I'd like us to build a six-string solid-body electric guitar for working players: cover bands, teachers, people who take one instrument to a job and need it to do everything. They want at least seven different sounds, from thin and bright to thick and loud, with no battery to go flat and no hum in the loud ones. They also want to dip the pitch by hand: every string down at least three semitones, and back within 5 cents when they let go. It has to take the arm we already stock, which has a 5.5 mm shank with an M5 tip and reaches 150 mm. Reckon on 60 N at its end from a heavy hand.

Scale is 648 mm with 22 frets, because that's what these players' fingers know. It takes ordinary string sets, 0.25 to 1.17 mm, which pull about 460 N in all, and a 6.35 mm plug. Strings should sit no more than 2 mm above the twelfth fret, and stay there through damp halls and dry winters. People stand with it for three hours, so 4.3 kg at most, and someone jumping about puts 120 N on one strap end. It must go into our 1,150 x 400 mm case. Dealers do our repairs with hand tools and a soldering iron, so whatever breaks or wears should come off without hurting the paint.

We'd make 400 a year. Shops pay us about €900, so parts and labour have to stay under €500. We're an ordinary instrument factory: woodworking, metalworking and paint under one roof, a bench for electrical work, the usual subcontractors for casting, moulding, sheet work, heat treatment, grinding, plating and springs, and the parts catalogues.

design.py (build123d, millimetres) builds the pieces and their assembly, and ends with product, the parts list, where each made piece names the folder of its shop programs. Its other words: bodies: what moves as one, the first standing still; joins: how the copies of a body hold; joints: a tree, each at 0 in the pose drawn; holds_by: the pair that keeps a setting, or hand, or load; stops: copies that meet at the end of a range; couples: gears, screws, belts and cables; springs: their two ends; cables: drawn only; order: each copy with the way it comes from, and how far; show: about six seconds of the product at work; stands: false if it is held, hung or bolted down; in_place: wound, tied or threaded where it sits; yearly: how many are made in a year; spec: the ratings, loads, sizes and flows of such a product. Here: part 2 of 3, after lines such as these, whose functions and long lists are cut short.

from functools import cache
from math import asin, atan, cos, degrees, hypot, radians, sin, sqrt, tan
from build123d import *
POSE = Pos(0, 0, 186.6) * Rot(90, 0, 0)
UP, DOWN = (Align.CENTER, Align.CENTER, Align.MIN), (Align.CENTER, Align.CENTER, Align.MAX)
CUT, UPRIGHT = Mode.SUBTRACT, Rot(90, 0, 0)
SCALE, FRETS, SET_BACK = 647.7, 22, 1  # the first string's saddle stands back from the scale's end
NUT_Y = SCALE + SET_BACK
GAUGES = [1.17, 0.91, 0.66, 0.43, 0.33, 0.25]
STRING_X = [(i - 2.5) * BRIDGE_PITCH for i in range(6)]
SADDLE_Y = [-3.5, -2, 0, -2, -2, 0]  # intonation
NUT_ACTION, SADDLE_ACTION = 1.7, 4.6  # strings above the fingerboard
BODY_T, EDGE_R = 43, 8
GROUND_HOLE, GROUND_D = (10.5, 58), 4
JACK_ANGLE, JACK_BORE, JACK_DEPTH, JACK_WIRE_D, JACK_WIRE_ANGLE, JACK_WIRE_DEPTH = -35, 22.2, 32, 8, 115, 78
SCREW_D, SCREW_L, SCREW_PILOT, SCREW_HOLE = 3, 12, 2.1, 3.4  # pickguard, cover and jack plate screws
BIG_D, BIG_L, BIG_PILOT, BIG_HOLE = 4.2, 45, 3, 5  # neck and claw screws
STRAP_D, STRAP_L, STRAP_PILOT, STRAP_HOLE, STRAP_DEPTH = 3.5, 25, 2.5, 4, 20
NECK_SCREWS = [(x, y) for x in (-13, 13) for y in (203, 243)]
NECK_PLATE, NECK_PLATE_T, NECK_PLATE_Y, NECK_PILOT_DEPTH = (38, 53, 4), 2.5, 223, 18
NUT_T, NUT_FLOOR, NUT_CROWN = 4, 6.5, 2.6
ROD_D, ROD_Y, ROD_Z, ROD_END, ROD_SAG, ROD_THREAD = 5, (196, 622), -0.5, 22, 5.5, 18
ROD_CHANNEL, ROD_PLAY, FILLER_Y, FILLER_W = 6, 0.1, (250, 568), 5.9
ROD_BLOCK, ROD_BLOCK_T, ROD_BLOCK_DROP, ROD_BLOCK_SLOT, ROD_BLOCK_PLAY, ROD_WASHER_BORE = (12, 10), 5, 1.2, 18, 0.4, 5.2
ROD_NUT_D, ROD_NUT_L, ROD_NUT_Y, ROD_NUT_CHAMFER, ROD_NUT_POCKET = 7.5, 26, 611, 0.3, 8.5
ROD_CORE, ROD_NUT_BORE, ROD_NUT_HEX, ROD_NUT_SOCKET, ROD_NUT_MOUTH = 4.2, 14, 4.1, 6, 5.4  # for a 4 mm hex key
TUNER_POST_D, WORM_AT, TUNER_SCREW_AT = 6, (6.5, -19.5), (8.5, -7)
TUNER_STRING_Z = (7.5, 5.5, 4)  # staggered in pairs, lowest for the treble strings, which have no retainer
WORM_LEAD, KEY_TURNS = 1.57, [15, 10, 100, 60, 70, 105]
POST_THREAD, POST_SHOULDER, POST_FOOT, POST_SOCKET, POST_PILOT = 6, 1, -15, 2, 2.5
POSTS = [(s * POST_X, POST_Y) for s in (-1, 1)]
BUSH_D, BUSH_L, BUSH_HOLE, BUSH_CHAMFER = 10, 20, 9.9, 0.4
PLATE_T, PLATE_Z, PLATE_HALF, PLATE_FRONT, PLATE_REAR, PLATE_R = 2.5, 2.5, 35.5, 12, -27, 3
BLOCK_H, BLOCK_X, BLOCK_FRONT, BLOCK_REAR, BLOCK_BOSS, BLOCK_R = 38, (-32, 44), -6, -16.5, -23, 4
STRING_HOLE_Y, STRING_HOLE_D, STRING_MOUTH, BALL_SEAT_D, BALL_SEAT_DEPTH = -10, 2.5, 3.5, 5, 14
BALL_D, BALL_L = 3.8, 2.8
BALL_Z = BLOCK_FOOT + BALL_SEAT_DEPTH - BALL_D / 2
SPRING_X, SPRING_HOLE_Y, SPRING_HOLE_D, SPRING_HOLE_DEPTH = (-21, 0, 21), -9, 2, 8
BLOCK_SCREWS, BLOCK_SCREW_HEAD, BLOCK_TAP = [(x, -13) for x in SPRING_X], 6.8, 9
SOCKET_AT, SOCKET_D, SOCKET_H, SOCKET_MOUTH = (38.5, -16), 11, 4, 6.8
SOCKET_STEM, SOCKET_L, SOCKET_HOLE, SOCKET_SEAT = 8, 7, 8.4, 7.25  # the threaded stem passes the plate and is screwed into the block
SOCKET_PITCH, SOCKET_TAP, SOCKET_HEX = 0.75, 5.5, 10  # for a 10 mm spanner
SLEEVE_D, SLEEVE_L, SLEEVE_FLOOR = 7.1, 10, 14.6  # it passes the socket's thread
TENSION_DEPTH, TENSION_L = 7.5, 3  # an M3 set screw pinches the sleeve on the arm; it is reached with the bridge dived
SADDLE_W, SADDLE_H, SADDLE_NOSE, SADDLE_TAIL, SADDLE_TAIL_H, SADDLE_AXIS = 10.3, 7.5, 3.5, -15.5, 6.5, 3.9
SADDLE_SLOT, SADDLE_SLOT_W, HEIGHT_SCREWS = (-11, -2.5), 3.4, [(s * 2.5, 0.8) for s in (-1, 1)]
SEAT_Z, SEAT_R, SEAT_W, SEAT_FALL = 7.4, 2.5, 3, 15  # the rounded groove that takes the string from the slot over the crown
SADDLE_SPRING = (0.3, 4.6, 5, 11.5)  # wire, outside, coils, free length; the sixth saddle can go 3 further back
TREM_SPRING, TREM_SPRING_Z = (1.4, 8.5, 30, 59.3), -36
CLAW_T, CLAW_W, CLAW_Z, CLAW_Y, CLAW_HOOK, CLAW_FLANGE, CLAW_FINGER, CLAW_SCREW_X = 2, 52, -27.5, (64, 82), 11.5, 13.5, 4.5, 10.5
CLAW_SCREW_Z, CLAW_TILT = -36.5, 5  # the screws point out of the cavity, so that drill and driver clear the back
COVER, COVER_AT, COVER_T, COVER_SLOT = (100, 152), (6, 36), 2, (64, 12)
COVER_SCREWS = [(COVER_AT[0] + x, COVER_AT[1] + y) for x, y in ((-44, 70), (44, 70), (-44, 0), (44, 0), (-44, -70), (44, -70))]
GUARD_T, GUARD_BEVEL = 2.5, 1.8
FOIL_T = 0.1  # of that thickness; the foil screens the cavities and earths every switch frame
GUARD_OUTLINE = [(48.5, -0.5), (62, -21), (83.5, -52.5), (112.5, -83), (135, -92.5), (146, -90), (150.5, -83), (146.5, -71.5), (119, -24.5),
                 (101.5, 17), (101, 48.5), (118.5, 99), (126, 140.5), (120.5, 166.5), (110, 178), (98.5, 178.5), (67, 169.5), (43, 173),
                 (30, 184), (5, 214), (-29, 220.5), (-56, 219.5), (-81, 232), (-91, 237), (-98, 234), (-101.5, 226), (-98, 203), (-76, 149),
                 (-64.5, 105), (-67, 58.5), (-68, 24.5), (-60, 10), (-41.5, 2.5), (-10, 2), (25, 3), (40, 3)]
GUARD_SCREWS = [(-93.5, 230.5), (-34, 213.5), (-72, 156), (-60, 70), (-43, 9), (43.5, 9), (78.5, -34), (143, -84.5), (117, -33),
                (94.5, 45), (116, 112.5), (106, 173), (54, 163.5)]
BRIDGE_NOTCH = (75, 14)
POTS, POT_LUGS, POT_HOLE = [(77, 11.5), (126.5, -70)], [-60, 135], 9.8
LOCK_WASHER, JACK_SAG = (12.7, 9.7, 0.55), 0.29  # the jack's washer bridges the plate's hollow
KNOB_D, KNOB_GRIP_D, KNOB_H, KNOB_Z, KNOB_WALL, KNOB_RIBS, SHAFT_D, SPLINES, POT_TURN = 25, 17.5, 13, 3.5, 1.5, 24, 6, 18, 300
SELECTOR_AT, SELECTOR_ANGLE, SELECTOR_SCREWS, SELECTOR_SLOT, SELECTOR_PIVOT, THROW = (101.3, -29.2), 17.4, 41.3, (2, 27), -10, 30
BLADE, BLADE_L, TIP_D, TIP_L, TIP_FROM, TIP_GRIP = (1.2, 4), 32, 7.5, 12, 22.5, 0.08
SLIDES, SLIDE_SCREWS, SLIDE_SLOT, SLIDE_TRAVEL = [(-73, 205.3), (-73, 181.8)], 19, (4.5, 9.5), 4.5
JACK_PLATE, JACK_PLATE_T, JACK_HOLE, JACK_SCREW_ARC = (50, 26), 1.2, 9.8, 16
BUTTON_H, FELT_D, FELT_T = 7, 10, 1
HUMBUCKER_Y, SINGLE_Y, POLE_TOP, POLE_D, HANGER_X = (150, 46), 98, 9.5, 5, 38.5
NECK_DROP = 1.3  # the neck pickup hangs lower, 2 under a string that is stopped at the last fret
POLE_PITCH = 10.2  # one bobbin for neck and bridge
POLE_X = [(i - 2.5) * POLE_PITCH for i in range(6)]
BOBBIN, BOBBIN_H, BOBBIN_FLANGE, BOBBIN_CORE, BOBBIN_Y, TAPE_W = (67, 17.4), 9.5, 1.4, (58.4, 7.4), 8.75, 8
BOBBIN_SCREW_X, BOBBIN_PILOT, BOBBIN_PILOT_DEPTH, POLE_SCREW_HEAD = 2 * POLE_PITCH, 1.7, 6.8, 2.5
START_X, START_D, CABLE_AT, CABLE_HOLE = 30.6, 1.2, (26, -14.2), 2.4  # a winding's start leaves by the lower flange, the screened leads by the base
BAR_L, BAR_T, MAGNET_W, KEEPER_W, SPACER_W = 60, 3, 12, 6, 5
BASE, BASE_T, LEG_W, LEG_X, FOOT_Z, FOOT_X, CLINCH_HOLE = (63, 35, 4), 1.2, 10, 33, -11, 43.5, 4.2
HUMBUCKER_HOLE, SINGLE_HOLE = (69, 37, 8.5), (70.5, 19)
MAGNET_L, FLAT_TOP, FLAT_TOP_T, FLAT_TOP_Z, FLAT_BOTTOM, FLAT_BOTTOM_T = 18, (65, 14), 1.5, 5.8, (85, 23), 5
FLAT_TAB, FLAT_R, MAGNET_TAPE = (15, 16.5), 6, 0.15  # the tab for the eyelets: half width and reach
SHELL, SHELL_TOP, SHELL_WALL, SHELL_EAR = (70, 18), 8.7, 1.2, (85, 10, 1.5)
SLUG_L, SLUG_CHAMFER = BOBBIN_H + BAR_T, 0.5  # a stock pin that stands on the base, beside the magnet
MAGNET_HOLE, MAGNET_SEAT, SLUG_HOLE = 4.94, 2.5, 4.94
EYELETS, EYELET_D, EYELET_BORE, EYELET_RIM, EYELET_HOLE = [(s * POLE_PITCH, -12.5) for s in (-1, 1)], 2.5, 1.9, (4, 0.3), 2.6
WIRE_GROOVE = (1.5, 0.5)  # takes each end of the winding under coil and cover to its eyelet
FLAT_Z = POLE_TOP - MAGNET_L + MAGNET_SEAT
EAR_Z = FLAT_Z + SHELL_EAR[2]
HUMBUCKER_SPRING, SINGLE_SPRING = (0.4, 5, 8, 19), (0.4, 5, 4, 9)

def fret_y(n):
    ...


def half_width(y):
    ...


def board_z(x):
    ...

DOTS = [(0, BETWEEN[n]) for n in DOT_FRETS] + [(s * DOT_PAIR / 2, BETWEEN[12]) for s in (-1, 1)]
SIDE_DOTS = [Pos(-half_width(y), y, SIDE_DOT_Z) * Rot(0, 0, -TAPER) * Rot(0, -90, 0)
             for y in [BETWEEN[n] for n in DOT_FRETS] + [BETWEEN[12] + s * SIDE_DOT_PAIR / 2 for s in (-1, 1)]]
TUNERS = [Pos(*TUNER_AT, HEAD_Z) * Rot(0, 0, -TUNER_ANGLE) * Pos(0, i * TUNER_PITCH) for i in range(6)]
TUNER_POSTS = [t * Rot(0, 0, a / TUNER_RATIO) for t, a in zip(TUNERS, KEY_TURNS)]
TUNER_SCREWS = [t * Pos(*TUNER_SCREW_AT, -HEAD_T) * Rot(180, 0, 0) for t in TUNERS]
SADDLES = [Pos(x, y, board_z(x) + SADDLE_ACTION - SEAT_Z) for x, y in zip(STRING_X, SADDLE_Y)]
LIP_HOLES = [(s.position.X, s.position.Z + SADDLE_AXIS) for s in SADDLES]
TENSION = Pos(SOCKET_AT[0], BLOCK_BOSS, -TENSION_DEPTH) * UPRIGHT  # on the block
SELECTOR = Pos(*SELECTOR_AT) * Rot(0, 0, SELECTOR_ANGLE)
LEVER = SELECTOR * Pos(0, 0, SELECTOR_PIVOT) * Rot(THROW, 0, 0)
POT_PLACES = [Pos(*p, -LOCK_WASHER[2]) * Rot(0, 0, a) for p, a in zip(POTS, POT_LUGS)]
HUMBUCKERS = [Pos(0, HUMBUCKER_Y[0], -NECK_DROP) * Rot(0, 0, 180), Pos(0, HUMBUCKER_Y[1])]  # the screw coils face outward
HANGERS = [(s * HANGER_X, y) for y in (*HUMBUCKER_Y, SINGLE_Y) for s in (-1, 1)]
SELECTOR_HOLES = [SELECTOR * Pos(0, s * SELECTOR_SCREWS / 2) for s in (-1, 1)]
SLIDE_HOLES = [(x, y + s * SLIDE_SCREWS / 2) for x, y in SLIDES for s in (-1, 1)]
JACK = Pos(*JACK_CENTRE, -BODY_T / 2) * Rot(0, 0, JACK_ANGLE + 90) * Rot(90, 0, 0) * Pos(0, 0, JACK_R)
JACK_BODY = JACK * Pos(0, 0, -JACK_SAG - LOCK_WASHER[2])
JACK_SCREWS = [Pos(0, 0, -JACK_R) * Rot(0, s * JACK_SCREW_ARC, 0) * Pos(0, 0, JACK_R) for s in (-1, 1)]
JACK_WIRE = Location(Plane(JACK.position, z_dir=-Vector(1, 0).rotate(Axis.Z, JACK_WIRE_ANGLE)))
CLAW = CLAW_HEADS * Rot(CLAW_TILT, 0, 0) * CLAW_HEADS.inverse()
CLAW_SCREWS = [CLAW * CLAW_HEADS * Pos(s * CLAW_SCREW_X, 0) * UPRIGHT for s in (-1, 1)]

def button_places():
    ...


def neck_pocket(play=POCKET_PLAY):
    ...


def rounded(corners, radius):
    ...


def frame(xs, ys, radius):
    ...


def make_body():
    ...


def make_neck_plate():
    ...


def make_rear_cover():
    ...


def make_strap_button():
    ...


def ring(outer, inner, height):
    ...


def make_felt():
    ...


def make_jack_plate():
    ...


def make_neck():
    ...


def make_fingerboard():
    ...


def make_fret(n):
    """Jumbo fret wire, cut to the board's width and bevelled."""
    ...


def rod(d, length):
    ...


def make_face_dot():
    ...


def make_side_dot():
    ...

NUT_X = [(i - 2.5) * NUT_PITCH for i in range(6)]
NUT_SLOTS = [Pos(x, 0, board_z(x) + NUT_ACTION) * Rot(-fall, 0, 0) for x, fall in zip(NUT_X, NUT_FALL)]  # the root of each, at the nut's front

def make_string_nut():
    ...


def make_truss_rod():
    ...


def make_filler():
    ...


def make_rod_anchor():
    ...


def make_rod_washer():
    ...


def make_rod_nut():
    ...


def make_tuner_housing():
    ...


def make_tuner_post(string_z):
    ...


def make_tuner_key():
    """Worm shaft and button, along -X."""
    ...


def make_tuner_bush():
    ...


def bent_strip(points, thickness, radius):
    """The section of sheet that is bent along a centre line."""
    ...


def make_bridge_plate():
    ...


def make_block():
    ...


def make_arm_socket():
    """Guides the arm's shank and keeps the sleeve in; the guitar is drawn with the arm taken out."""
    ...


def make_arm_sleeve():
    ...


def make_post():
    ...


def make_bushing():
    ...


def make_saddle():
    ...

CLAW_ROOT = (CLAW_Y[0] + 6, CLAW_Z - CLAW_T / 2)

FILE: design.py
FLANGE_LINE = [CLAW_ROOT, (CLAW_Y[1] - CLAW_T / 2, CLAW_ROOT[1]), (CLAW_Y[1] - CLAW_T / 2, CLAW_Z - CLAW_FLANGE)]
FINGER_LINE = [CLAW_ROOT, (CLAW_Y[0] + CLAW_T / 2, CLAW_ROOT[1]), (CLAW_Y[0] + CLAW_T / 2 + 2, CLAW_Z - CLAW_HOOK)]

def make_claw():
    """A flange for the two screws, and a hooked finger for each spring."""
    flange, finger = bent_strip(FLANGE_LINE, CLAW_T, CLAW_T), bent_strip(FINGER_LINE, CLAW_T, CLAW_T)
    with BuildPart() as claw:
        with BuildSketch(Plane.YZ):
            add(flange)
        extrude(amount=CLAW_W / 2, both=True)
        with BuildSketch(*[Plane.YZ.offset(x) for x in SPRING_X]):
            add(finger)
        extrude(amount=CLAW_FINGER / 2, both=True)
        with Locations(*[Pos(s * CLAW_SCREW_X, CLAW_Y[1], CLAW_SCREW_Z) * Rot(90, 0, 0) for s in (-1, 1)]):
            Hole(BIG_HOLE / 2, CLAW_T)
    return claw.part


def coil_spring(sizes, fitted):
    wire, d, *_ = sizes
    return ring(d, d - 2 * wire, fitted)


def saddle_gap(y):
    return y + SADDLE_TAIL - PLATE_REAR - PLATE_T


def make_saddle_spring(y):
    return coil_spring(SADDLE_SPRING, saddle_gap(y))


TREM_SPRING_L = CLAW_Y[0] + 0.25 - BLOCK_FRONT


def make_tremolo_spring():
    return coil_spring(TREM_SPRING, TREM_SPRING_L)


# ---------------------------------------------------------------- pickguard

def guard_outline():
    with BuildSketch() as plan:
        with BuildLine():
            Spline(*GUARD_OUTLINE, periodic=True)
        make_face()
    return plan.face()


def guard_notches():
    return [neck_pocket(0.3), frame((-BRIDGE_NOTCH[0] / 2, BRIDGE_NOTCH[0] / 2), (-10, BRIDGE_NOTCH[1]), 4)]


def guard_windows():
    with BuildSketch() as windows:
        with Locations(*[(0, y) for y in HUMBUCKER_Y]):
            RectangleRounded(*HUMBUCKER_HOLE)
        with Locations((0, SINGLE_Y)):
            SlotOverall(*SINGLE_HOLE)
        with Locations(SELECTOR):
            SlotOverall(*SELECTOR_SLOT[::-1], rotation=90)
        with Locations(*SLIDES):
            RectangleRounded(*SLIDE_SLOT, 1)
        with Locations(*POTS):
            Circle(POT_HOLE / 2)
    return windows.faces()


GUARD_HOLES = {2.9: HANGERS, SCREW_HOLE: GUARD_SCREWS + [tuple(p.position)[:2] for p in SELECTOR_HOLES], 2.4: SLIDE_HOLES}


def foil_outline():
    plan, openings = guard_outline(), guard_notches() + guard_windows()
    with BuildSketch() as face:
        add(plan)
        add(openings, mode=CUT)
        for d, places in GUARD_HOLES.items():
            with Locations(*places):
                Circle(d / 2, mode=CUT)
    return face.face()


def make_pickguard():
    plan, openings = guard_outline(), guard_notches() + guard_windows()
    with BuildPart() as guard:
        extrude(Pos(0, 0, FOIL_T) * plan, GUARD_T - FOIL_T, dir=(0, 0, 1))
        chamfer(guard.edges().sort_by(Axis.Z)[-1], GUARD_BEVEL)
        extrude(openings, GUARD_T, dir=(0, 0, 1), mode=CUT)
        for d, places in GUARD_HOLES.items():
            with Locations(*places):
                Hole(d / 2)
        with Locations(*[(*p, GUARD_T) for p in GUARD_SCREWS]):
            CounterSinkHole(SCREW_HOLE / 2, SCREW_D, counter_sink_angle=90)
    return guard.part


def make_foil():
    face = foil_outline()
    with BuildPart() as foil:
        extrude(face, FOIL_T, dir=(0, 0, 1))
    return foil.part


def splines(d):
    """The knurl of a 6 mm potentiometer shaft."""
    return [Vector(d / 2 - 0.3 * (k % 2), 0).rotate(Axis.Z, k * 180 / SPLINES) for k in range(2 * SPLINES)]


def make_knob():
    skirt, grip, w = KNOB_D / 2, KNOB_GRIP_D / 2, KNOB_WALL
    with BuildPart() as knob:
        with BuildSketch(Plane.XZ) as section:
            Polygon((skirt - 1.6, 0), (skirt, 0), (skirt - 0.05, 1.2), (grip, 4), (grip - 0.5, KNOB_H), (0, KNOB_H), (0, KNOB_H - w), (2.5, KNOB_H - w),
                    (2.5, 4), (4.2, 4), (4.4, KNOB_H - w), (grip - 0.45 - w, KNOB_H - w), (grip - w + 0.1, 3), align=None)
            fillet(section.vertices().sort_by_distance((grip - 0.5, KNOB_H))[0], 1)
        revolve(axis=Axis.Z)
        for z, d in ((4, SHAFT_D + 0.12), (KNOB_H - w, SHAFT_D - 0.06)):
            with BuildSketch(Plane.XY.offset(z)):
                Polygon(*splines(d), align=None)
        loft(ruled=True, mode=CUT)
        with PolarLocations(grip + 0.2, KNOB_RIBS), Locations(Pos(0, 0, 4.6) * Rot(0, -3.5, 0)):
            Cylinder(0.55, KNOB_H, align=UP, mode=CUT)
        with BuildSketch(*[Plane.XZ.rotated((0, 0, 150 - k * POT_TURN / 9)) for k in range(10)]):  # ticks
            Polygon((skirt - 0.7, 1.4), (skirt - 0.7, 4), (grip + 1, 4), (grip + 1, 2.95), align=None)
        extrude(amount=0.35, both=True, mode=CUT)
    return knob.part


def make_selector_tip():
    with BuildPart() as tip:
        Cone(TIP_D / 2, TIP_D / 2 - 0.9, TIP_L, align=UP)
        fillet(tip.edges().sort_by(Axis.Z)[-1], 2.3)
        Box(BLADE[0] - TIP_GRIP, BLADE[1] - TIP_GRIP, BLADE_L - TIP_FROM, align=UP, mode=CUT)
    return tip.part

# ---------------------------------------------------------------- pickups

def bobbin(pole_hole):
    with BuildPart() as former:
        with BuildSketch(Plane.XY, Plane.XY.offset(BOBBIN_H - BOBBIN_FLANGE)):
            SlotOverall(*BOBBIN)
        extrude(amount=BOBBIN_FLANGE)
        with BuildSketch():
            SlotOverall(*BOBBIN_CORE)
        extrude(amount=BOBBIN_H)
        with Locations(*[(x, 0) for x in POLE_X]):
            Hole(pole_hole / 2)
        for x, d, depth in ((BOBBIN_SCREW_X, BOBBIN_PILOT, BOBBIN_PILOT_DEPTH), (START_X, START_D, BOBBIN_FLANGE)):
            with GridLocations(2 * x, 0, 2, 1):
                Cylinder(d / 2, depth, align=UP, mode=CUT)
    return former.part


def make_slug_bobbin():
    return bobbin(SLUG_HOLE)


def make_screw_bobbin():
    former = bobbin(2.4)
    with BuildPart() as screwed:
        add(former)
        with Locations(*[(x, 0, BOBBIN_H) for x in POLE_X]):
            Hole(POLE_D / 2 + 0.1, POLE_SCREW_HEAD)
    return screwed.part


def make_slug():
    with BuildPart() as slug:
        Cylinder(POLE_D / 2, SLUG_L, align=UP)
        chamfer(slug.edges().filter_by(GeomType.CIRCLE), SLUG_CHAMFER)
    return slug.part


def make_pole_screw():
    with BuildPart() as screw:
        Cylinder(POLE_D / 2, POLE_SCREW_HEAD + 0.3, align=UP)
        fillet(screw.edges().sort_by(Axis.Z)[-1], 0.6)
        with Locations((0, 0, POLE_SCREW_HEAD + 0.3)):
            Box(0.8, POLE_D, 2, mode=CUT)
        Cylinder(1.5, 16, align=DOWN)
    return screw.part


def bar(width, holes=()):
    with BuildPart() as piece:
        Box(BAR_L, width, BAR_T, align=DOWN)
        for x, d in holes:
            with Locations((x, 0)):
                Hole(d / 2)
    return piece.part


KEEPER_HOLES = [(x, 3.2) for x in POLE_X] + [(s * BOBBIN_SCREW_X, 2.4) for s in (-1, 1)]
BASE_HOLES = [(x, -BOBBIN_Y, 3.4) for x in POLE_X] + [(s * BOBBIN_SCREW_X, t * BOBBIN_Y, 2.4) for s in (-1, 1) for t in (-1, 1)]
BASE_HOLES += [(s * CABLE_AT[0], CABLE_AT[1], CABLE_HOLE) for s in (-1, 1)]

def make_keeper():
    return bar(KEEPER_W, KEEPER_HOLES)


def make_spacer():
    return bar(SPACER_W)


LEG_LINE = [(0, -BAR_T - BASE_T / 2), (LEG_X + BASE_T / 2, -BAR_T - BASE_T / 2), (LEG_X + BASE_T / 2, FOOT_Z - BASE_T / 2), (FOOT_X, FOOT_Z - BASE_T / 2)]


def make_pickup_base():
    strip = bent_strip(LEG_LINE, BASE_T, BASE_T)
    with BuildPart() as base:
        with BuildSketch(Plane.XY.offset(-BAR_T)):
            RectangleRounded(*BASE)
        extrude(amount=-BASE_T)
        with BuildSketch(Plane.XZ):
            add(strip)
        extrude(amount=LEG_W / 2, both=True)
        mirror(about=Plane.YZ)
        for x, y, d in BASE_HOLES + [(s * HANGER_X, 0, CLINCH_HOLE) for s in (-1, 1)]:
            with Locations((x, y)):
                Hole(d / 2, 20)
    return base.part


def make_clinch_nut():
    with BuildPart() as nut:
        Cylinder(3.15, 1.5, align=UP)
        Cylinder(CLINCH_HOLE / 2, 0.9, align=DOWN)
        Hole(1.25)
    return nut.part


def winding(outer, inner, height):
    with BuildPart() as coil:
        with BuildSketch():
            SlotOverall(*outer)
            SlotOverall(*inner, mode=CUT)
        extrude(amount=height)
    return coil.part


def make_tape():
    with BuildPart() as tape:
        with BuildSketch():
            RectangleRounded(BOBBIN[0] + 0.5, 2 * BOBBIN_Y + BOBBIN[1] + 0.5, BOBBIN[1] / 2 + 0.25)
            offset(amount=-0.25, mode=CUT)
        extrude(amount=TAPE_W)
    return tape.part


def flatwork(plan, thickness):
    with BuildPart() as plate:
        extrude(plan, thickness, dir=(0, 0, 1))
        with Locations(*[(x, 0, thickness) for x in POLE_X]):
            Hole(MAGNET_HOLE / 2, MAGNET_SEAT)
    return plate.part


def make_top_flatwork():
    return flatwork(SlotOverall(*FLAT_TOP).face(), FLAT_TOP_T)


def bottom_flatwork_outline():
    x, y = FLAT_BOTTOM[0] / 2, FLAT_BOTTOM[1] / 2
    side = [(FLAT_TAB[0], -FLAT_TAB[1]), (x, -FLAT_R), (x, y)]
    return rounded(side + [(-u, v) for u, v in side[::-1]], FLAT_R)


def make_bottom_flatwork():
    blank = flatwork(bottom_flatwork_outline(), FLAT_BOTTOM_T)
    with BuildPart() as plate:
        add(blank)
        with GridLocations(2 * HANGER_X, 0, 2, 1):
            Hole(1.25)
        with Locations(*EYELETS):
            Hole(EYELET_HOLE / 2)
        with BuildSketch(Plane.XY.offset(FLAT_BOTTOM_T)):
            for x, y in EYELETS:
                SlotCenterPoint((x, (y - POLE_D / 2) / 2), (x, y), WIRE_GROOVE[0])
        extrude(amount=-WIRE_GROOVE[1], mode=CUT)
    return plate.part


def make_eyelet():
    with BuildPart() as eyelet:
        Cylinder(EYELET_D / 2, FLAT_BOTTOM_T, align=DOWN)
        with Locations((0, 0, EYELET_RIM[1]), (0, 0, -FLAT_BOTTOM_T)):
            Cylinder(EYELET_RIM[0] / 2, EYELET_RIM[1], align=DOWN)
        Hole(EYELET_BORE / 2)
    return eyelet.part


def make_pickup_cover():
    height = SHELL_TOP - FLAT_Z
    with BuildPart() as cover:
        with BuildSketch():
            SlotOverall(*SHELL)
        extrude(amount=height, taper=1)
        fillet(cover.edges().group_by(Axis.Z)[-1], 1)
        with BuildSketch():
            SlotOverall(*SHELL_EAR[:2])
        extrude(amount=SHELL_EAR[2])
        with BuildSketch():
            SlotOverall(SHELL[0] - 2 * SHELL_WALL, SHELL[1] - 2 * SHELL_WALL)
        extrude(amount=height - SHELL_WALL, taper=1, mode=CUT)
        with Locations(*[(x, 0) for x in POLE_X]):
            Hole(POLE_D / 2 + 0.15)
        with GridLocations(2 * HANGER_X, 0, 2, 1):
            Hole(1.45)
    return cover.part


def make_humbucker_spring():
    return coil_spring(HUMBUCKER_SPRING, -FOOT_Z)


def make_neck_humbucker_spring():
    return coil_spring(HUMBUCKER_SPRING, NECK_DROP - FOOT_Z)


def make_single_coil_spring():
    return coil_spring(SINGLE_SPRING, -EAR_Z)


# ---------------------------------------------------------------- bought electrical parts

def make_pot():
    with BuildPart() as pot:
        Cylinder(12, 11, align=DOWN)
        Cylinder(4.76, 6.5, align=UP)
        with Locations(*[(14, y, -4) for y in (-5, 0, 5)]):
            Box(7, 2.5, 0.6)
        with Locations((0, 0, 6.5)):
            Hole(SHAFT_D / 2 + 0.03, 12)
    return pot.part


def make_pot_shaft():
    with BuildPart() as shaft:
        with Locations((0, 0, KNOB_Z + 3.9)):
            Cylinder(SHAFT_D / 2, KNOB_Z + 9.4 + LOCK_WASHER[2], align=DOWN)
        with BuildSketch(Plane.XY.offset(KNOB_Z + 3.9)):
            Polygon(*splines(SHAFT_D), align=None)
        extrude(amount=KNOB_H - KNOB_WALL - 3.9)
    return shaft.part


def make_panel_nut():
    with BuildPart() as nut:
        with BuildSketch():
            RegularPolygon(6.35, 6, major_radius=False)
        extrude(amount=2.2)
        Hole(4.76)
    return nut.part


def make_selector():
    with BuildPart() as switch:
        Box(10, 48, 1.5, align=DOWN)
        Box(2, 26, 1.5, align=DOWN, mode=CUT)
        with Locations((-3, 0, 0)):
            Box(4, 34, 27, align=DOWN)
        with Locations(*[(-7, y, -24) for y in (-12, -4, 4, 12)]):
            Box(5, 2.5, 0.6)
        with Locations(Pos(-1, 0, SELECTOR_PIVOT) * Rot(0, 90, 0)):
            Cylinder(2, 3, align=UP)
        with GridLocations(0, SELECTOR_SCREWS, 1, 2):
            Hole(1.5, 2)
    return switch.part


def make_selector_lever():
    with BuildPart() as lever:
        Box(*BLADE, BLADE_L, align=UP)
        with BuildSketch(Plane.YZ), Locations(*[(0, BLADE_L - z) for z in (3, 5, 7)]):  # barbs for the tip
            Polygon((BLADE[1] / 2, 0), (BLADE[1] / 2 - 0.4, 0), (BLADE[1] / 2, -1.4), align=None)
            mirror(about=Plane.YZ)
        extrude(amount=BLADE[0], both=True, mode=CUT)
        with Locations(Rot(0, 90, 0)):
            Cylinder(7, BLADE[0])
            Hole(2.03, 2)
    return lever.part


def make_slide_switch():
    with BuildPart() as switch:
        Box(7, SLIDE_SCREWS + 4, 1, align=DOWN)
        Box(7, 15, 7.5, align=DOWN)
        Box(3.7, 3.5 + SLIDE_TRAVEL, 4, align=DOWN, mode=CUT)
        with Locations(*[(0, y, -7.5) for y in (-4.5, 0, 4.5)]):
            Box(2, 0.6, 4, align=DOWN)
        with GridLocations(0, SLIDE_SCREWS, 1, 2):
            Hole(1, 2)
    return switch.part


def make_slider():
    with BuildPart() as slider:
        with Locations((0, 0, -4)):
            Box(3.5, 3.5, 10, align=UP)
        chamfer(slider.edges().group_by(Axis.Z)[-1], 0.4)
    return slider.part


def make_jack():
    """Mono socket for a 6.35 mm plug, with a 3/8-32 bush."""
    with BuildPart() as jack:
        Cylinder(9.5, 4, align=DOWN)
        Cylinder(4.76, 5.5, align=UP)
        with Locations((5, 0, -4)):
            Box(0.6, 4, 23, align=DOWN)
        with Locations((0, -6, -4), (0, 6, -4)):
            Box(3, 0.6, 8, align=DOWN)
        Hole(3.2)
    return jack.part


def make_capacitor():
    with BuildPart() as capacitor:
        Box(6, 12, 4, align=DOWN)
        fillet(capacitor.edges(), 1.2)
    return capacitor.part


def make_ball_end():
    return ring(BALL_D, 1.8, BALL_L)


def crossed(blank, d, top):
    """A screw with a cross recess in its head."""
    with BuildPart() as screw:
        add(blank)
        with BuildSketch(Plane.XZ, Plane.YZ):
            Polygon((-d / 2, top), (-d / 8, top - d / 2), (d / 8, top - d / 2), (d / 2, top), align=None)
        extrude(amount=d / 9, both=True, mode=CUT)
    return screw.part


def socketed(blank, key):
    """A screw with a hexagon socket in its top."""
    with BuildPart() as screw:
        add(blank)
        with BuildSketch():
            RegularPolygon(key / 2, 6, major_radius=False)
        extrude(amount=-1.2, mode=CUT)
    return screw.part


def wood_screw(d, length):
    with BuildPart() as screw:
        with BuildSketch(Plane.XZ):
            Polygon((0, 0), (0, -length), (d / 2, 1.2 * d - length), (d / 2, -d / 2), (d, 0), align=None)
        revolve(axis=Axis.Z)
    return crossed(screw.part, d, 0)


def pan_screw(d, length, head, height):
    with BuildPart() as screw:
        Cylinder(head / 2, height, align=UP)
        fillet(screw.edges().sort_by(Axis.Z)[-1], height / 2)
        Cylinder(d / 2, length, align=DOWN)
    return crossed(screw.part, d, height)


def sunk_screw(d, length, head):
    with BuildPart() as screw:
        Cone(d / 2, head / 2, (head - d) / 2, align=DOWN)
        Cylinder(d / 2, length, align=DOWN)
    return socketed(screw.part, 2)


if __name__ == "__main__":
    FLIP, AFT, FORE = Rot(180, 0, 0), Rot(90, 0, 0), Rot(-90, 0, 0)  # a piece's +Z toward the back, the tail, the head
    face_dot, side_dot, button, felt = make_face_dot(), make_side_dot(), make_strap_button(), make_felt()
    housing, key, tuner_bush, tuner_washer = make_tuner_housing(), make_tuner_key(), make_tuner_bush(), ring(14.5, 8.2, 0.8)
    tall_post, middle_post, short_post = [make_tuner_post(z) for z in TUNER_STRING_Z]
    post, bushing, saddle, trem_spring, ball_end = make_post(), make_bushing(), make_saddle(), make_tremolo_spring(), make_ball_end()
    base, slug_bobbin, screw_bobbin, slug, pole_screw = make_pickup_base(), make_slug_bobbin(), make_screw_bobbin(), make_slug(), make_pole_screw()
    keeper, spacer, magnet, tape, rod_magnet = make_keeper(), make_spacer(), bar(MAGNET_W), make_tape(), rod(POLE_D, MAGNET_L)
    coil = winding((BOBBIN[0] - 1, BOBBIN[1] - 1), BOBBIN_CORE, BOBBIN_H - 2 * BOBBIN_FLANGE)
    magnets = (5 * POLE_PITCH + POLE_D, POLE_D)
    taped = [size + 2 * MAGNET_TAPE for size in magnets]
    magnet_tape, eyelet = winding(taped, magnets, FLAT_TOP_Z - FLAT_Z), make_eyelet()
    single_coil = winding((FLAT_TOP[0] - 1, FLAT_TOP[1] - 1), taped, FLAT_TOP_Z - FLAT_Z)
    long_spring, short_spring, clinch_nut, lock_washer = make_humbucker_spring(), make_single_coil_spring(), make_clinch_nut(), ring(*LOCK_WASHER)
    pot, shaft, knob, panel_nut, slide, slider = make_pot(), make_pot_shaft(), make_knob(), make_panel_nut(), make_slide_switch(), make_slider()
    screw, big_screw, strap_screw = wood_screw(SCREW_D, SCREW_L), wood_screw(BIG_D, BIG_L), wood_screw(STRAP_D, STRAP_L)
    small_screw, jack_screw, claw_screw = pan_screw(2.2, 9.5, 4.2, 1.8), pan_screw(2.9, 13, 5.5, 2.4), pan_screw(BIG_D, BIG_L, 8, 3.4)
    m2x5, m25x20, m3x6, m3x16 = pan_screw(2, 5, 4, 1.6), pan_screw(2.5, 20, 5, 2.1), pan_screw(3, 6, 5.6, 2.4), pan_screw(3, 16, 5.6, 2.4)
    block_screw, set_screw, tension_screw = sunk_screw(3, 10, 6.72), socketed(rod(3, 8), 1.5), socketed(rod(3, TENSION_L), 1.5)
    on_lip = [Pos(x, PLATE_REAR + PLATE_T, z) * FORE for x, z in LIP_HOLES]
    assembly = Compound(children=[
        Pos() * make_body(),  # Body-1
        Pos() * make_neck(),  # Neck-1
        Pos() * make_fingerboard(),  # Fingerboard-1
        Pos() * make_truss_rod(),  # Truss rod-1
        Pos(0, ROD_Y[0] + ROD_BLOCK_T, ROD_Z) * AFT * make_rod_anchor(),  # Rod anchor-1
        Pos(0, ROD_NUT_Y, ROD_Z) * AFT * make_rod_washer(),  # Rod washer-1
        Pos(0, ROD_NUT_Y, ROD_Z) * FORE * make_rod_nut(),  # Rod nut-1
        Plane.YZ.offset(-FILLER_W / 2).location * make_filler(),  # Filler strip-1
        Pos(0, NUT_Y) * make_string_nut(),  # String nut-1
        *[Pos(x, y, board_z(x)) * face_dot for x, y in DOTS],  # Face dot
        *[place * side_dot for place in SIDE_DOTS],  # Side dot
        Pos(0, fret_y(1)) * make_fret(1),  # Fret 1-1
        Pos(0, fret_y(2)) * make_fret(2),  # Fret 2-1
        Pos(0, fret_y(3)) * make_fret(3),  # Fret 3-1
        Pos(0, fret_y(4)) * make_fret(4),  # Fret 4-1
        Pos(0, fret_y(5)) * make_fret(5),  # Fret 5-1
        Pos(0, fret_y(6)) * make_fret(6),  # Fret 6-1
        Pos(0, fret_y(7)) * make_fret(7),  # Fret 7-1
        Pos(0, fret_y(8)) * make_fret(8),  # Fret 8-1
        Pos(0, fret_y(9)) * make_fret(9),  # Fret 9-1
        Pos(0, fret_y(10)) * make_fret(10),  # Fret 10-1
        Pos(0, fret_y(11)) * make_fret(11),  # Fret 11-1
        Pos(0, fret_y(12)) * make_fret(12),  # Fret 12-1
        Pos(0, fret_y(13)) * make_fret(13),  # Fret 13-1
        Pos(0, fret_y(14)) * make_fret(14),  # Fret 14-1
        Pos(0, fret_y(15)) * make_fret(15),  # Fret 15-1
        Pos(0, fret_y(16)) * make_fret(16),  # Fret 16-1
        Pos(0, fret_y(17)) * make_fret(17),  # Fret 17-1
        Pos(0, fret_y(18)) * make_fret(18),  # Fret 18-1
        Pos(0, fret_y(19)) * make_fret(19),  # Fret 19-1
        Pos(0, fret_y(20)) * make_fret(20),  # Fret 20-1
        Pos(0, fret_y(21)) * make_fret(21),  # Fret 21-1
        Pos(0, fret_y(22)) * make_fret(22),  # Fret 22-1
        Pos(0, NECK_PLATE_Y, -BODY_T - NECK_PLATE_T) * FLIP * make_neck_plate(),  # Neck plate-1
        *[Pos(*p, -BODY_T - NECK_PLATE_T) * FLIP * big_screw for p in NECK_SCREWS],  # Neck screw
        *[t * housing for t in TUNERS],  # Tuner housing
        *[place * tall_post for place in TUNER_POSTS[:2]],  # Tuner post
        *[place * middle_post for place in TUNER_POSTS[2:4]],  # Middle tuner post
        *[place * short_post for place in TUNER_POSTS[4:]],  # Short tuner post
        *[t * Pos(0, *WORM_AT) * Rot(a, 0, 0) * key for t, a in zip(TUNERS, KEY_TURNS)],  # Tuner key
        *[t * tuner_washer for t in TUNERS],  # Tuner washer
        *[t * Pos(0, 0, 0.8) * tuner_bush for t in TUNERS],  # Tuner bush
        *[place * Pos(0, 0, 1.5) * small_screw for place in TUNER_SCREWS],  # Tuner screw
        *[place * felt for place in button_places()],  # Felt
        *[place * Pos(0, 0, FELT_T) * button for place in button_places()],  # Strap button
        *[place * Pos(0, 0, FELT_T + BUTTON_H) * strap_screw for place in button_places()],  # Strap screw
        *[Pos(*p) * bushing for p in POSTS],  # Bushing
        *[Pos(*p) * post for p in POSTS],  # Post
        Pos() * make_bridge_plate(),  # Bridge plate-1
        Pos(0, 0, PLATE_Z) * make_block(),  # Block-1
        *[Pos(*p, PLATE_Z + PLATE_T) * block_screw for p in BLOCK_SCREWS],  # Block screw
        Pos(*SOCKET_AT, PLATE_Z + PLATE_T) * make_arm_socket(),  # Arm socket-1
        Pos(*SOCKET_AT, PLATE_Z - SLEEVE_FLOOR) * make_arm_sleeve(),  # Arm sleeve-1
        Pos(0, SOCKET_AT[1] - SLEEVE_D / 2 - TENSION_L - BLOCK_BOSS, PLATE_Z) * TENSION * tension_screw,  # Tension screw-1
        *[place * saddle for place in SADDLES],  # Saddle
        *[Pos(x, y, PLATE_Z + PLATE_T + 8) * Pos(*p) * set_screw for x, y in zip(STRING_X, SADDLE_Y) for p in HEIGHT_SCREWS],  # Height screw
        *[Pos(x, PLATE_REAR, z) * AFT * m3x16 for x, z in LIP_HOLES],  # Length screw
        on_lip[0] * make_saddle_spring(SADDLE_Y[0]),  # Short saddle spring-1
        *[on_lip[i] * make_saddle_spring(SADDLE_Y[i]) for i in (1, 3, 4)],  # Middle saddle spring
        *[on_lip[i] * make_saddle_spring(SADDLE_Y[i]) for i in (2, 5)],  # Long saddle spring
        *[Pos(x, STRING_HOLE_Y + BALL_L / 2, BALL_Z) * AFT * ball_end for x in STRING_X],  # Ball end
        CLAW * make_claw(),  # Claw-1

        *[place * claw_screw for place in CLAW_SCREWS],  # Claw screw
        *[Pos(x, BLOCK_FRONT, TREM_SPRING_Z) * FORE * trem_spring for x in SPRING_X],  # Tremolo spring
        Pos(0, 0, -BODY_T) * make_rear_cover(),  # Rear cover-1
        *[Pos(*p, -BODY_T - COVER_T) * FLIP * screw for p in COVER_SCREWS],  # Cover screw
        Pos() * make_pickguard(),  # Pickguard-1
        Pos() * make_foil(),  # Screening foil-1
        *[Pos(*p, GUARD_T) * screw for p in GUARD_SCREWS],  # Pickguard screw
        *[h * base for h in HUMBUCKERS],  # Pickup base
        *[h * Pos(s * HANGER_X, 0, FOOT_Z - BASE_T) * FLIP * clinch_nut for h in HUMBUCKERS for s in (-1, 1)],  # Foot nut
        *[h * Pos(0, (KEEPER_W + MAGNET_W) / 2 - BOBBIN_Y) * magnet for h in HUMBUCKERS],  # Bar magnet
        *[h * Pos(0, -BOBBIN_Y) * keeper for h in HUMBUCKERS],  # Keeper

        *[h * Pos(0, BOBBIN_Y + (POLE_D + SPACER_W) / 2) * spacer for h in HUMBUCKERS],  # Spacer
        *[h * Pos(0, BOBBIN_Y) * slug_bobbin for h in HUMBUCKERS],  # Slug bobbin
        *[h * Pos(0, -BOBBIN_Y) * screw_bobbin for h in HUMBUCKERS],  # Screw bobbin
        *[h * Pos(0, s * BOBBIN_Y, BOBBIN_FLANGE) * coil for h in HUMBUCKERS for s in (1, -1)],  # Humbucker coil
        *[h * Pos(0, 0, 1) * tape for h in HUMBUCKERS],  # Coil tape
        *[h * Pos(x, BOBBIN_Y, -BAR_T) * slug for h in HUMBUCKERS for x in POLE_X],  # Slug
        *[h * Pos(x, -BOBBIN_Y, BOBBIN_H - POLE_SCREW_HEAD) * pole_screw for h in HUMBUCKERS for x in POLE_X],  # Pole screw
        *[h * Pos(s * BOBBIN_SCREW_X, t * BOBBIN_Y, -BAR_T - BASE_T) * FLIP * small_screw for h in HUMBUCKERS for s in (-1, 1) for t in (-1, 1)],  # Bobbin screw
        Pos(0, SINGLE_Y, FLAT_Z - FLAT_BOTTOM_T) * make_bottom_flatwork(),  # Bottom flatwork-1
        Pos(0, SINGLE_Y, FLAT_TOP_Z) * make_top_flatwork(),  # Top flatwork-1
        *[Pos(x, SINGLE_Y, POLE_TOP) * rod_magnet for x in POLE_X],  # Rod magnet
        *[Pos(x, SINGLE_Y + y, FLAT_Z) * eyelet for x, y in EYELETS],  # Eyelet
        Pos(0, SINGLE_Y, FLAT_Z) * magnet_tape,  # Magnet tape-1
        Pos(0, SINGLE_Y, FLAT_Z) * single_coil,  # Single coil-1
        Pos(0, SINGLE_Y, FLAT_Z) * make_pickup_cover(),  # Pickup cover-1
        *[Pos(*p, FOOT_Z - NECK_DROP) * make_neck_humbucker_spring() for p in HANGERS[:2]],  # Neck humbucker spring
        *[Pos(*p, FOOT_Z) * long_spring for p in HANGERS[2:4]],  # Humbucker spring
        *[Pos(*p, EAR_Z) * short_spring for p in HANGERS[4:]],  # Single coil spring
        *[Pos(*p, GUARD_T) * m25x20 for p in HANGERS],  # Pickup screw
        *[place * pot for place in POT_PLACES],  # Potentiometer
        *[Pos(*p) * shaft for p in POTS],  # Potentiometer shaft
        *[Pos(*p, GUARD_T) * panel_nut for p in POTS],  # Potentiometer nut
        *[Pos(*p, KNOB_Z) * knob for p in POTS],  # Knob
        POT_PLACES[1] * Pos(0, 0, -11) * make_capacitor(),  # Capacitor-1
        SELECTOR * make_selector(),  # Selector-1
        LEVER * make_selector_lever(),  # Selector lever-1
        LEVER * Pos(0, 0, TIP_FROM) * make_selector_tip(),  # Selector tip-1
        *[place * Pos(0, 0, GUARD_T) * m3x6 for place in SELECTOR_HOLES],  # Selector screw
        *[Pos(*p) * slide for p in SLIDES],  # Slide switch
        *[Pos(x, y + SLIDE_TRAVEL / 2) * slider for x, y in SLIDES],  # Slider
        *[Pos(*p, GUARD_T) * m2x5 for p in SLIDE_HOLES],  # Switch screw
        JACK * make_jack_plate(),  # Jack plate-1
        JACK_BODY * make_jack(),  # Jack-1
        *[place * lock_washer for place in (*POT_PLACES, JACK_BODY)],  # Lock washer
        JACK * Pos(0, 0, JACK_PLATE_T) * panel_nut,  # Jack nut-1
        *[JACK * place * Pos(0, 0, JACK_PLATE_T) * jack_screw for place in JACK_SCREWS],  # Jack screw
    ])
    assembly.location = POSE


FRONT, BACK, HEAD, TAIL, BASS = [0, -1, 0], [0, 1, 0], [0, 0, 1], [0, 0, -1], [-1, 0, 0]


def at(x=0, y=0, z=0, on=Pos()):
    return tuple((POSE * on * Pos(x, y, z)).position)


def way(x=0, y=0, z=1, on=Pos()):
    return tuple((Vector(at(x, y, z, on)) - at(on=on)).normalized())


def copies(name, last, first=1):
    return [f"{name}-{i}" for i in range(first, last + 1)]


def put(names, source, travel):
    return {"put": [names] if isinstance(names, str) else names, "from": source, "travel": travel}


def made(folder, material, finish, **more):
    return {"folder": folder, "material": material, "finish": finish, **more}


def bought(name, material, finish, **more):
    return {"bought": name, "material": material, "finish": finish, **more}


def thread(male, d, pitch, start, end):
    return {"male": male, "d": d, "pitch": pitch, "from": start, "to": end}


def string(i):
    """From the ball end in the block, over saddle and nut, through the tuner's post, which locks it."""
    x, r = STRING_X[i], GAUGES[i] / 2
    seat = SADDLES[i] * Pos(0, 0, SEAT_Z - SEAT_R) * Rot(-25, 0, 0)
    crown = at(x, SADDLE_Y[i], board_z(x) + SADDLE_ACTION + r)
    nut = at(NUT_X[i], NUT_Y, board_z(NUT_X[i]) + NUT_ACTION + r)
    post = TUNER_POSTS[i] * Pos(0, 0, TUNER_STRING_Z[i // 2])
    tuner, across = at(TUNER_POST_D / 2 - 0.6 + r, -1, 0, post), way(-1, 0, 0, post)
    run, rest = list((Vector(nut) - crown).normalized()), list((Vector(tuner) - nut).normalized())
    return {"d": GAUGES[i], "finish": "nickel steel", "through": [
        ["bridge", at(x, STRING_HOLE_Y, BALL_Z), FRONT], ["bridge", at(x, STRING_HOLE_Y, PLATE_Z + PLATE_T), FRONT],
        ["bridge", at(0, -SEAT_R - r, 0, seat), way(on=seat)], ["bridge", crown, run], ["guitar", nut, run], ["guitar", at(0, NUT_T, r, Pos(0, NUT_Y) * NUT_SLOTS[i]), rest],
        [f"post {i + 1}", tuner, rest], *[[f"post {i + 1}", at(x, 0, 0, post), across] for x in (1.5, -TUNER_POST_D / 2)]]}


def wire(colour, *points, d=1.2):
    ends = [Vector(p) for p in (points[0], *points, points[-1])]
    return {"d": d, "finish": f"{colour} plastic", "through": [["guitar", p, list((b - a).normalized())] for p, a, b in zip(points, ends, ends[2:])]}


def screened(colour, start, anchor, route, lug, earth):
    """A screened lead: its core runs from start to a lug; its braid is soldered down at both ends, is the return, and takes any pull."""
    return [wire(colour, *start, *route, lug, d=0.8), wire("grey", anchor, *route, earth, d=2)]


def pot_lug(k, lug):
    return at(17, 5 * (lug - 2), -4, POT_PLACES[k])


def selector_lug(k):
    return at(-9, 12 - 8 * k, -24, SELECTOR)


def humbucker_leads(h, side, to_selector, selector, to_switch, switch):
    """The coils' starts leave at the treble end (side), as hot and earth; their outer ends are linked at the other, and tapped."""
    def on(x, y, z):
        return at(side * x, y, z, h)

    def cable_hole(end):
        return on(end * (CABLE_AT[0] - 2), CABLE_AT[1], -BAR_T), [on(end * CABLE_AT[0], CABLE_AT[1], z) for z in (-2, -4, -8)]

    hot, earth = [[on(START_X, y, z) for z in (2, 0.5, -1.2)] for y in (BOBBIN_Y, -BOBBIN_Y)]
    link = [on(0.5 - BOBBIN[0] / 2, y, BOBBIN_H / 2) for y in (BOBBIN_Y, -BOBBIN_Y)]
    tap = [link[1], on(-32.5, -1, 3), on(-32, -1, -1), on(-START_X, -5, -1.5), on(-START_X, -12.5, -1.5)]
    (anchor, out), (tap_anchor, tap_out) = cable_hole(1), cable_hole(-1)
    return [*screened("white", [*hot, on(START_X, 5, -1.5), on(START_X, -12.5, -1.5)], anchor, out + to_selector, selector_lug(selector), VOLUME_CASE),
            *screened("red", tap, tap_anchor, tap_out + to_switch, slide_lug(switch, 0), slide_lug(switch, -4.5)),
            wire("black", *earth, on(START_X, -11, -BAR_T), d=0.8), wire("red", *link, d=0.8)]


def eyelet_at(k, z):
    return at(EYELETS[k][0], SINGLE_Y + EYELETS[k][1], FLAT_Z + z)


def slide_lug(k, y):
    return at(SLIDES[k][0], SLIDES[k][1] + y, -11.5)


VOLUME_CASE, TONE_CASE = at(0, 0, -11, POT_PLACES[0]), at(-8, 0, -11, POT_PLACES[1])
TO_CONTROLS = [at(20, 118, -14), at(20, 70, -14), at(38, 38, -14.5), at(66, 17, -14)]
PAST_POLES = [at(31, 162, -15), at(29, 149, -16), at(20, 132, -14)]  # leads the neck pickup's cable round the pole screws' tips
TO_SWITCHES = [at(-42, 160, -15), at(-70, 177, -14)]
TO_JACK = [at(112, -62, -30), at(0, 0, 1 - JACK_WIRE_DEPTH + 12, JACK_WIRE), at(0, 0, -JACK_DEPTH / 2, JACK_WIRE)]
WIRES = [
    *humbucker_leads(HUMBUCKERS[0], -1, [*PAST_POLES, *TO_CONTROLS, at(80, -6, -20)], 0, [*TO_SWITCHES, at(-76, 196, -15)], 0),
    *humbucker_leads(HUMBUCKERS[1], 1, [at(30, 33, -14), *TO_CONTROLS[2:], at(88, -14, -28)], 2,
                     [at(-22, 36, -14), at(10, 50, -14), *TO_CONTROLS[1::-1], at(10, 140, -14), *TO_SWITCHES], 1),
    *[{**wire("copper", at(x, SINGLE_Y - 4, FLAT_Z), eyelet_at(k, 0), d=0.2), "finish": "copper"} for k, (x, _) in enumerate(EYELETS)],  # the single coil's ends
    wire("white", eyelet_at(1, -FLAT_BOTTOM_T), eyelet_at(1, -8), at(18, 80, -14), *TO_CONTROLS[1:], at(84, -14, -22), selector_lug(1)),  # a twisted pair
    wire("black", eyelet_at(0, -FLAT_BOTTOM_T), eyelet_at(0, -8), at(18, 80, -14), *TO_CONTROLS[1:], VOLUME_CASE),
    wire("yellow", selector_lug(3), at(90, -30, -15), pot_lug(0, 3)),
    wire("yellow", pot_lug(0, 3), at(89, -26, -10), at(100, -56, -10), pot_lug(1, 1)),
    wire("grey", pot_lug(1, 2), at(14, 6, -13, POT_PLACES[1]), at(0, 6, -13, POT_PLACES[1])),  # the capacitor's leads
    wire("grey", at(0, -6, -13, POT_PLACES[1]), at(-6, -6, -13, POT_PLACES[1]), TONE_CASE),
    wire("black", pot_lug(0, 1), at(14, -5, -13, POT_PLACES[0]), VOLUME_CASE),
    wire("black", at(-4, 21, -1.5, SELECTOR), at(-5, 23, -13, SELECTOR), at(82, 0, -16), VOLUME_CASE),  # earths the selector's frame
    wire("black", TONE_CASE, at(112, -62, -31), at(92, -26, -31), VOLUME_CASE),
    *screened("white", [pot_lug(0, 2)], VOLUME_CASE, [at(84, -8, -22), at(92, -26, -31), *TO_JACK], at(0, 6, -12, JACK_BODY), at(0, -6, -12, JACK_BODY)),
    wire("black", VOLUME_CASE, *TO_CONTROLS[:1:-1], at(*GROUND_HOLE, -18), at(*GROUND_HOLE, -27), at(GROUND_HOLE[0], 73, CLAW_Z)),  # earths the strings
]

TUNER = "locking guitar tuner 18:1, 10 mm hole, of a staggered set"
POT, BLADE_SWITCH, SLIDE_SWITCH = "potentiometer 500 kohm log, 24 mm, knurled 6 mm shaft", "five-way blade switch", "slide switch, 19 mm screw centres"
INCH_PITCH, CREAM = 25.4 / 32, "#f5e9b4 paint"
SADDLE_SPRINGS = ["Short saddle spring-1", "Middle saddle spring-1", "Long saddle spring-1", "Middle saddle spring-2", "Middle saddle spring-3", "Long saddle spring-2"]
HANGER_SPRINGS = copies("Neck humbucker spring", 2) + copies("Humbucker spring", 2) + copies("Single coil spring", 2)
POST_NAMES = ("Tuner post", "Middle tuner post", "Short tuner post")
POST_COPIES = [c for name in POST_NAMES for c in copies(name, 2)]
FRET_COPIES = [f"Fret {n}-1" for n in range(1, FRETS + 1)]

product = {
    "name": "Offset-body electric guitar",
    "yearly": 400,
    "pieces": {
        "Body": made("body", "pine", CREAM),
        "Neck": made("neck", "maple", CREAM),  # cream on the head's face, the rest is clear satin
        "Fingerboard": made("fingerboard", "rosewood", "rosewood"),
        "Filler strip": made("filler_strip", "maple", "maple"),
        "Truss rod": made("truss_rod", "steel C45", "zinc steel", threads=[thread(True, ROD_D, 0.8, [0, y, ROD_Z], [0, y + s * ROD_THREAD, ROD_Z]) for y, s in zip(ROD_Y, (1, -1))]),
        "Rod anchor": made("rod_anchor", "mild steel S235", "zinc steel", threads=[thread(False, ROD_D, 0.8, [0, 0, 0], [0, 0, ROD_BLOCK_T])]),
        "Rod washer": made("rod_washer", "mild steel S235", "zinc steel"),
        "Rod nut": made("rod_nut", "alloy steel 42CrMo4", "blackened steel", threads=[thread(False, ROD_D, 0.8, [0, 0, 0], [0, 0, ROD_NUT_BORE])]),
        "String nut": made("string_nut", "PPS-GF40", "#f4f1e6 plastic"),  # the self-lubricating grade that is sold for nuts
        "Face dot": made("face_dot", "ABS", "#f0e4cc plastic"),
        "Side dot": made("side_dot", "ABS", "#f0e4cc plastic"),
        # one fret wire, which the maker cuts and bevels on the neck
        **{f"Fret {n}": bought(f"jumbo fret wire 2.8 x 1.4, barbed tang for a 0.6 slot, cut to {2 * half_width(fret_y(n)):.1f}", "stainless steel 304", "stainless steel") for n in range(1, FRETS + 1)},
        "Neck plate": made("neck_plate", "mild steel S235", "chrome"),
        "Felt": made("felt", "felt", "white felt"),
        "Strap button": made("strap_button", "brass C360", "chrome"),
        "Tuner housing": bought(TUNER, "zinc", "chrome", threads=[thread(False, 8, 0.75, [0, 0, -4], [0, 0, -12])]),
        **{name: bought(TUNER, "brass", "chrome") for name in POST_NAMES},
        "Tuner key": bought(TUNER, "zinc", "chrome"),
        "Tuner bush": bought("tuner bush M8x0.75", "brass", "chrome", threads=[thread(True, 8, 0.75, [0, 0, 0], [0, 0, -11])]),
        "Tuner washer": bought("tuner washer 8.2 x 14.5", "steel", "chrome"),
        "Bushing": made("bushing", "brass C360", "nickel", threads=[thread(False, POST_THREAD, 1, [0, 0, 0], [0, 0, -BUSH_L])]),
        "Post": made("post", "case-hardening steel 16MnCr5", "chrome", threads=[thread(True, POST_THREAD, 1, [0, 0, -1], [0, 0, POST_FOOT])]),
        "Bridge plate": made("bridge_plate", "mild steel S235", "chrome"),
        "Block": made("block", "mild steel S235", "zinc steel", threads=[thread(False, SOCKET_STEM, SOCKET_PITCH, [*SOCKET_AT, 0], [*SOCKET_AT, -SOCKET_TAP])]),
        "Arm socket": made("arm_socket", "free-cutting steel 11SMnPb30", "chrome", threads=[thread(True, SOCKET_STEM, SOCKET_PITCH, [0, 0, -1.5], [0, 0, -SOCKET_L])]),
        "Arm sleeve": made("arm_sleeve", "acetal (POM)", "black plastic"),
        "Saddle": made("saddle", "free-cutting steel 11SMnPb30", "chrome"),
        # one spring at three fitted lengths
        "Short saddle spring": made("short_saddle_spring", "stainless steel 304", "stainless steel"),
        "Middle saddle spring": made("middle_saddle_spring", "stainless steel 304", "stainless steel"),
        "Long saddle spring": made("long_saddle_spring", "stainless steel 304", "stainless steel"),
        "Claw": made("claw", "structural steel S355", "zinc steel"),
        "Tremolo spring": made("tremolo_spring", "spring steel", "zinc steel"),
        "Rear cover": made("rear_cover", "ABS", "black plastic"),
        "Pickguard": made("pickguard", "acetate", "#4d130b plastic"),
        "Screening foil": made("foil", "aluminium 1050-H14", "aluminium"),
        "Pickup base": made("pickup_base", "nickel silver", "nickel"),
        "Keeper": made("keeper", "mild steel S235", "zinc steel"),
        "Spacer": made("spacer", "maple", "maple"),
        "Bottom flatwork": made("bottom_flatwork", "phenolic laminate", "black plastic"),
        "Top flatwork": made("top_flatwork", "phenolic laminate", "black plastic"),
        # one spring at two fitted lengths
        "Neck humbucker spring": made("neck_humbucker_spring", "stainless steel 304", "stainless steel"),
        "Humbucker spring": made("humbucker_spring", "stainless steel 304", "stainless steel"),
        "Single coil spring": made("single_coil_spring", "stainless steel 304", "stainless steel"),
        "Jack plate": made("jack_plate", "steel DC01", "chrome"),
        **{name: bought(part, "ABS", "black plastic") for name, part in {
            "Slug bobbin": "humbucker slug bobbin, 51 mm pole spread", "Screw bobbin": "humbucker screw bobbin, 51 mm pole spread",
            "Pickup cover": "single-coil pickup cover, 51 mm pole spread", "Knob": "skirted push-on knob for a 6 mm shaft with 18 splines",
            "Selector tip": "push-on tip for a blade switch"}.items()},
        "Eyelet": bought("solder eyelet 2.5 x 6", "brass C260", "brass", set=True),
        "Magnet tape": bought("paper insulating tape 12 mm", "card", "black"),
        "Ball end": bought("ball end of a guitar string, set 0.010 to 0.046 inch", "brass", "brass"),
        "Bar magnet": bought("alnico 5 bar magnet 60 x 12 x 3", "steel", "dark grey steel"),

        "Rod magnet": bought("alnico 5 rod magnet 5 x 18, ground h8", "steel", "steel"),
        # the wire is bought, the maker winds it; each winding is drawn solid
        "Humbucker coil": bought("enamelled wire 42 AWG, 5000 turns", "copper", "copper", grams=20),
        "Single coil": bought("enamelled wire 42 AWG, 8000 turns", "copper", "copper", grams=29),
        "Coil tape": bought("paper coil tape 8 mm", "card", "black"),
        "Slug": bought(f"ISO2338 {POLE_D}x{SLUG_L}", "steel", "nickel"),  # unhardened low-carbon steel, which carries the magnet's field
        "Pole screw": bought("fillister pole screw 3 x 16", "steel", "nickel", threads=[thread(True, 3, -0.6, [0, 0, 0], [0, 0, -16])]),
        "Potentiometer": bought(POT, "steel", "zinc steel", grams=18, threads=[thread(True, 9.52, INCH_PITCH, [0, 0, 0], [0, 0, 6.5])]),
        "Potentiometer shaft": bought(POT, "brass", "brass"),
        "Potentiometer nut": bought("panel nut 3/8-32", "brass", "nickel", threads=[thread(False, 9.52, INCH_PITCH, [0, 0, 0], [0, 0, 2.2])]),
        "Capacitor": bought("film capacitor 22 nF 100 V", "PP", "orange plastic"),
        "Selector": bought(BLADE_SWITCH, "steel", "zinc steel", grams=20, threads=[thread(False, 3, 0.5, [0, s * SELECTOR_SCREWS / 2, 0], [0, s * SELECTOR_SCREWS / 2, -1.5]) for s in (-1, 1)]),
        "Selector lever": bought(BLADE_SWITCH, "steel", "nickel"),
        "Slide switch": bought(SLIDE_SWITCH, "steel", "black", grams=3, threads=[thread(False, 2, 0.4, [0, s * SLIDE_SCREWS / 2, 0], [0, s * SLIDE_SCREWS / 2, -1]) for s in (-1, 1)]),
        "Slider": bought(SLIDE_SWITCH, "PA6", "black plastic"),
        "Jack": bought("mono jack socket 6.35 mm", "brass", "nickel", threads=[thread(True, 9.52, INCH_PITCH, [0, 0, 0], [0, 0, 5.5])]),
        "Lock washer": bought("internal tooth lock washer 3/8 inch", "steel", "zinc steel"),  # drawn without its teeth
        "Foot nut": {"bought": "CLINCH M2.5"},
        "Jack nut": bought("panel nut 3/8-32", "brass", "nickel", threads=[thread(False, 9.52, INCH_PITCH, [0, 0, 0], [0, 0, 2.2])]),
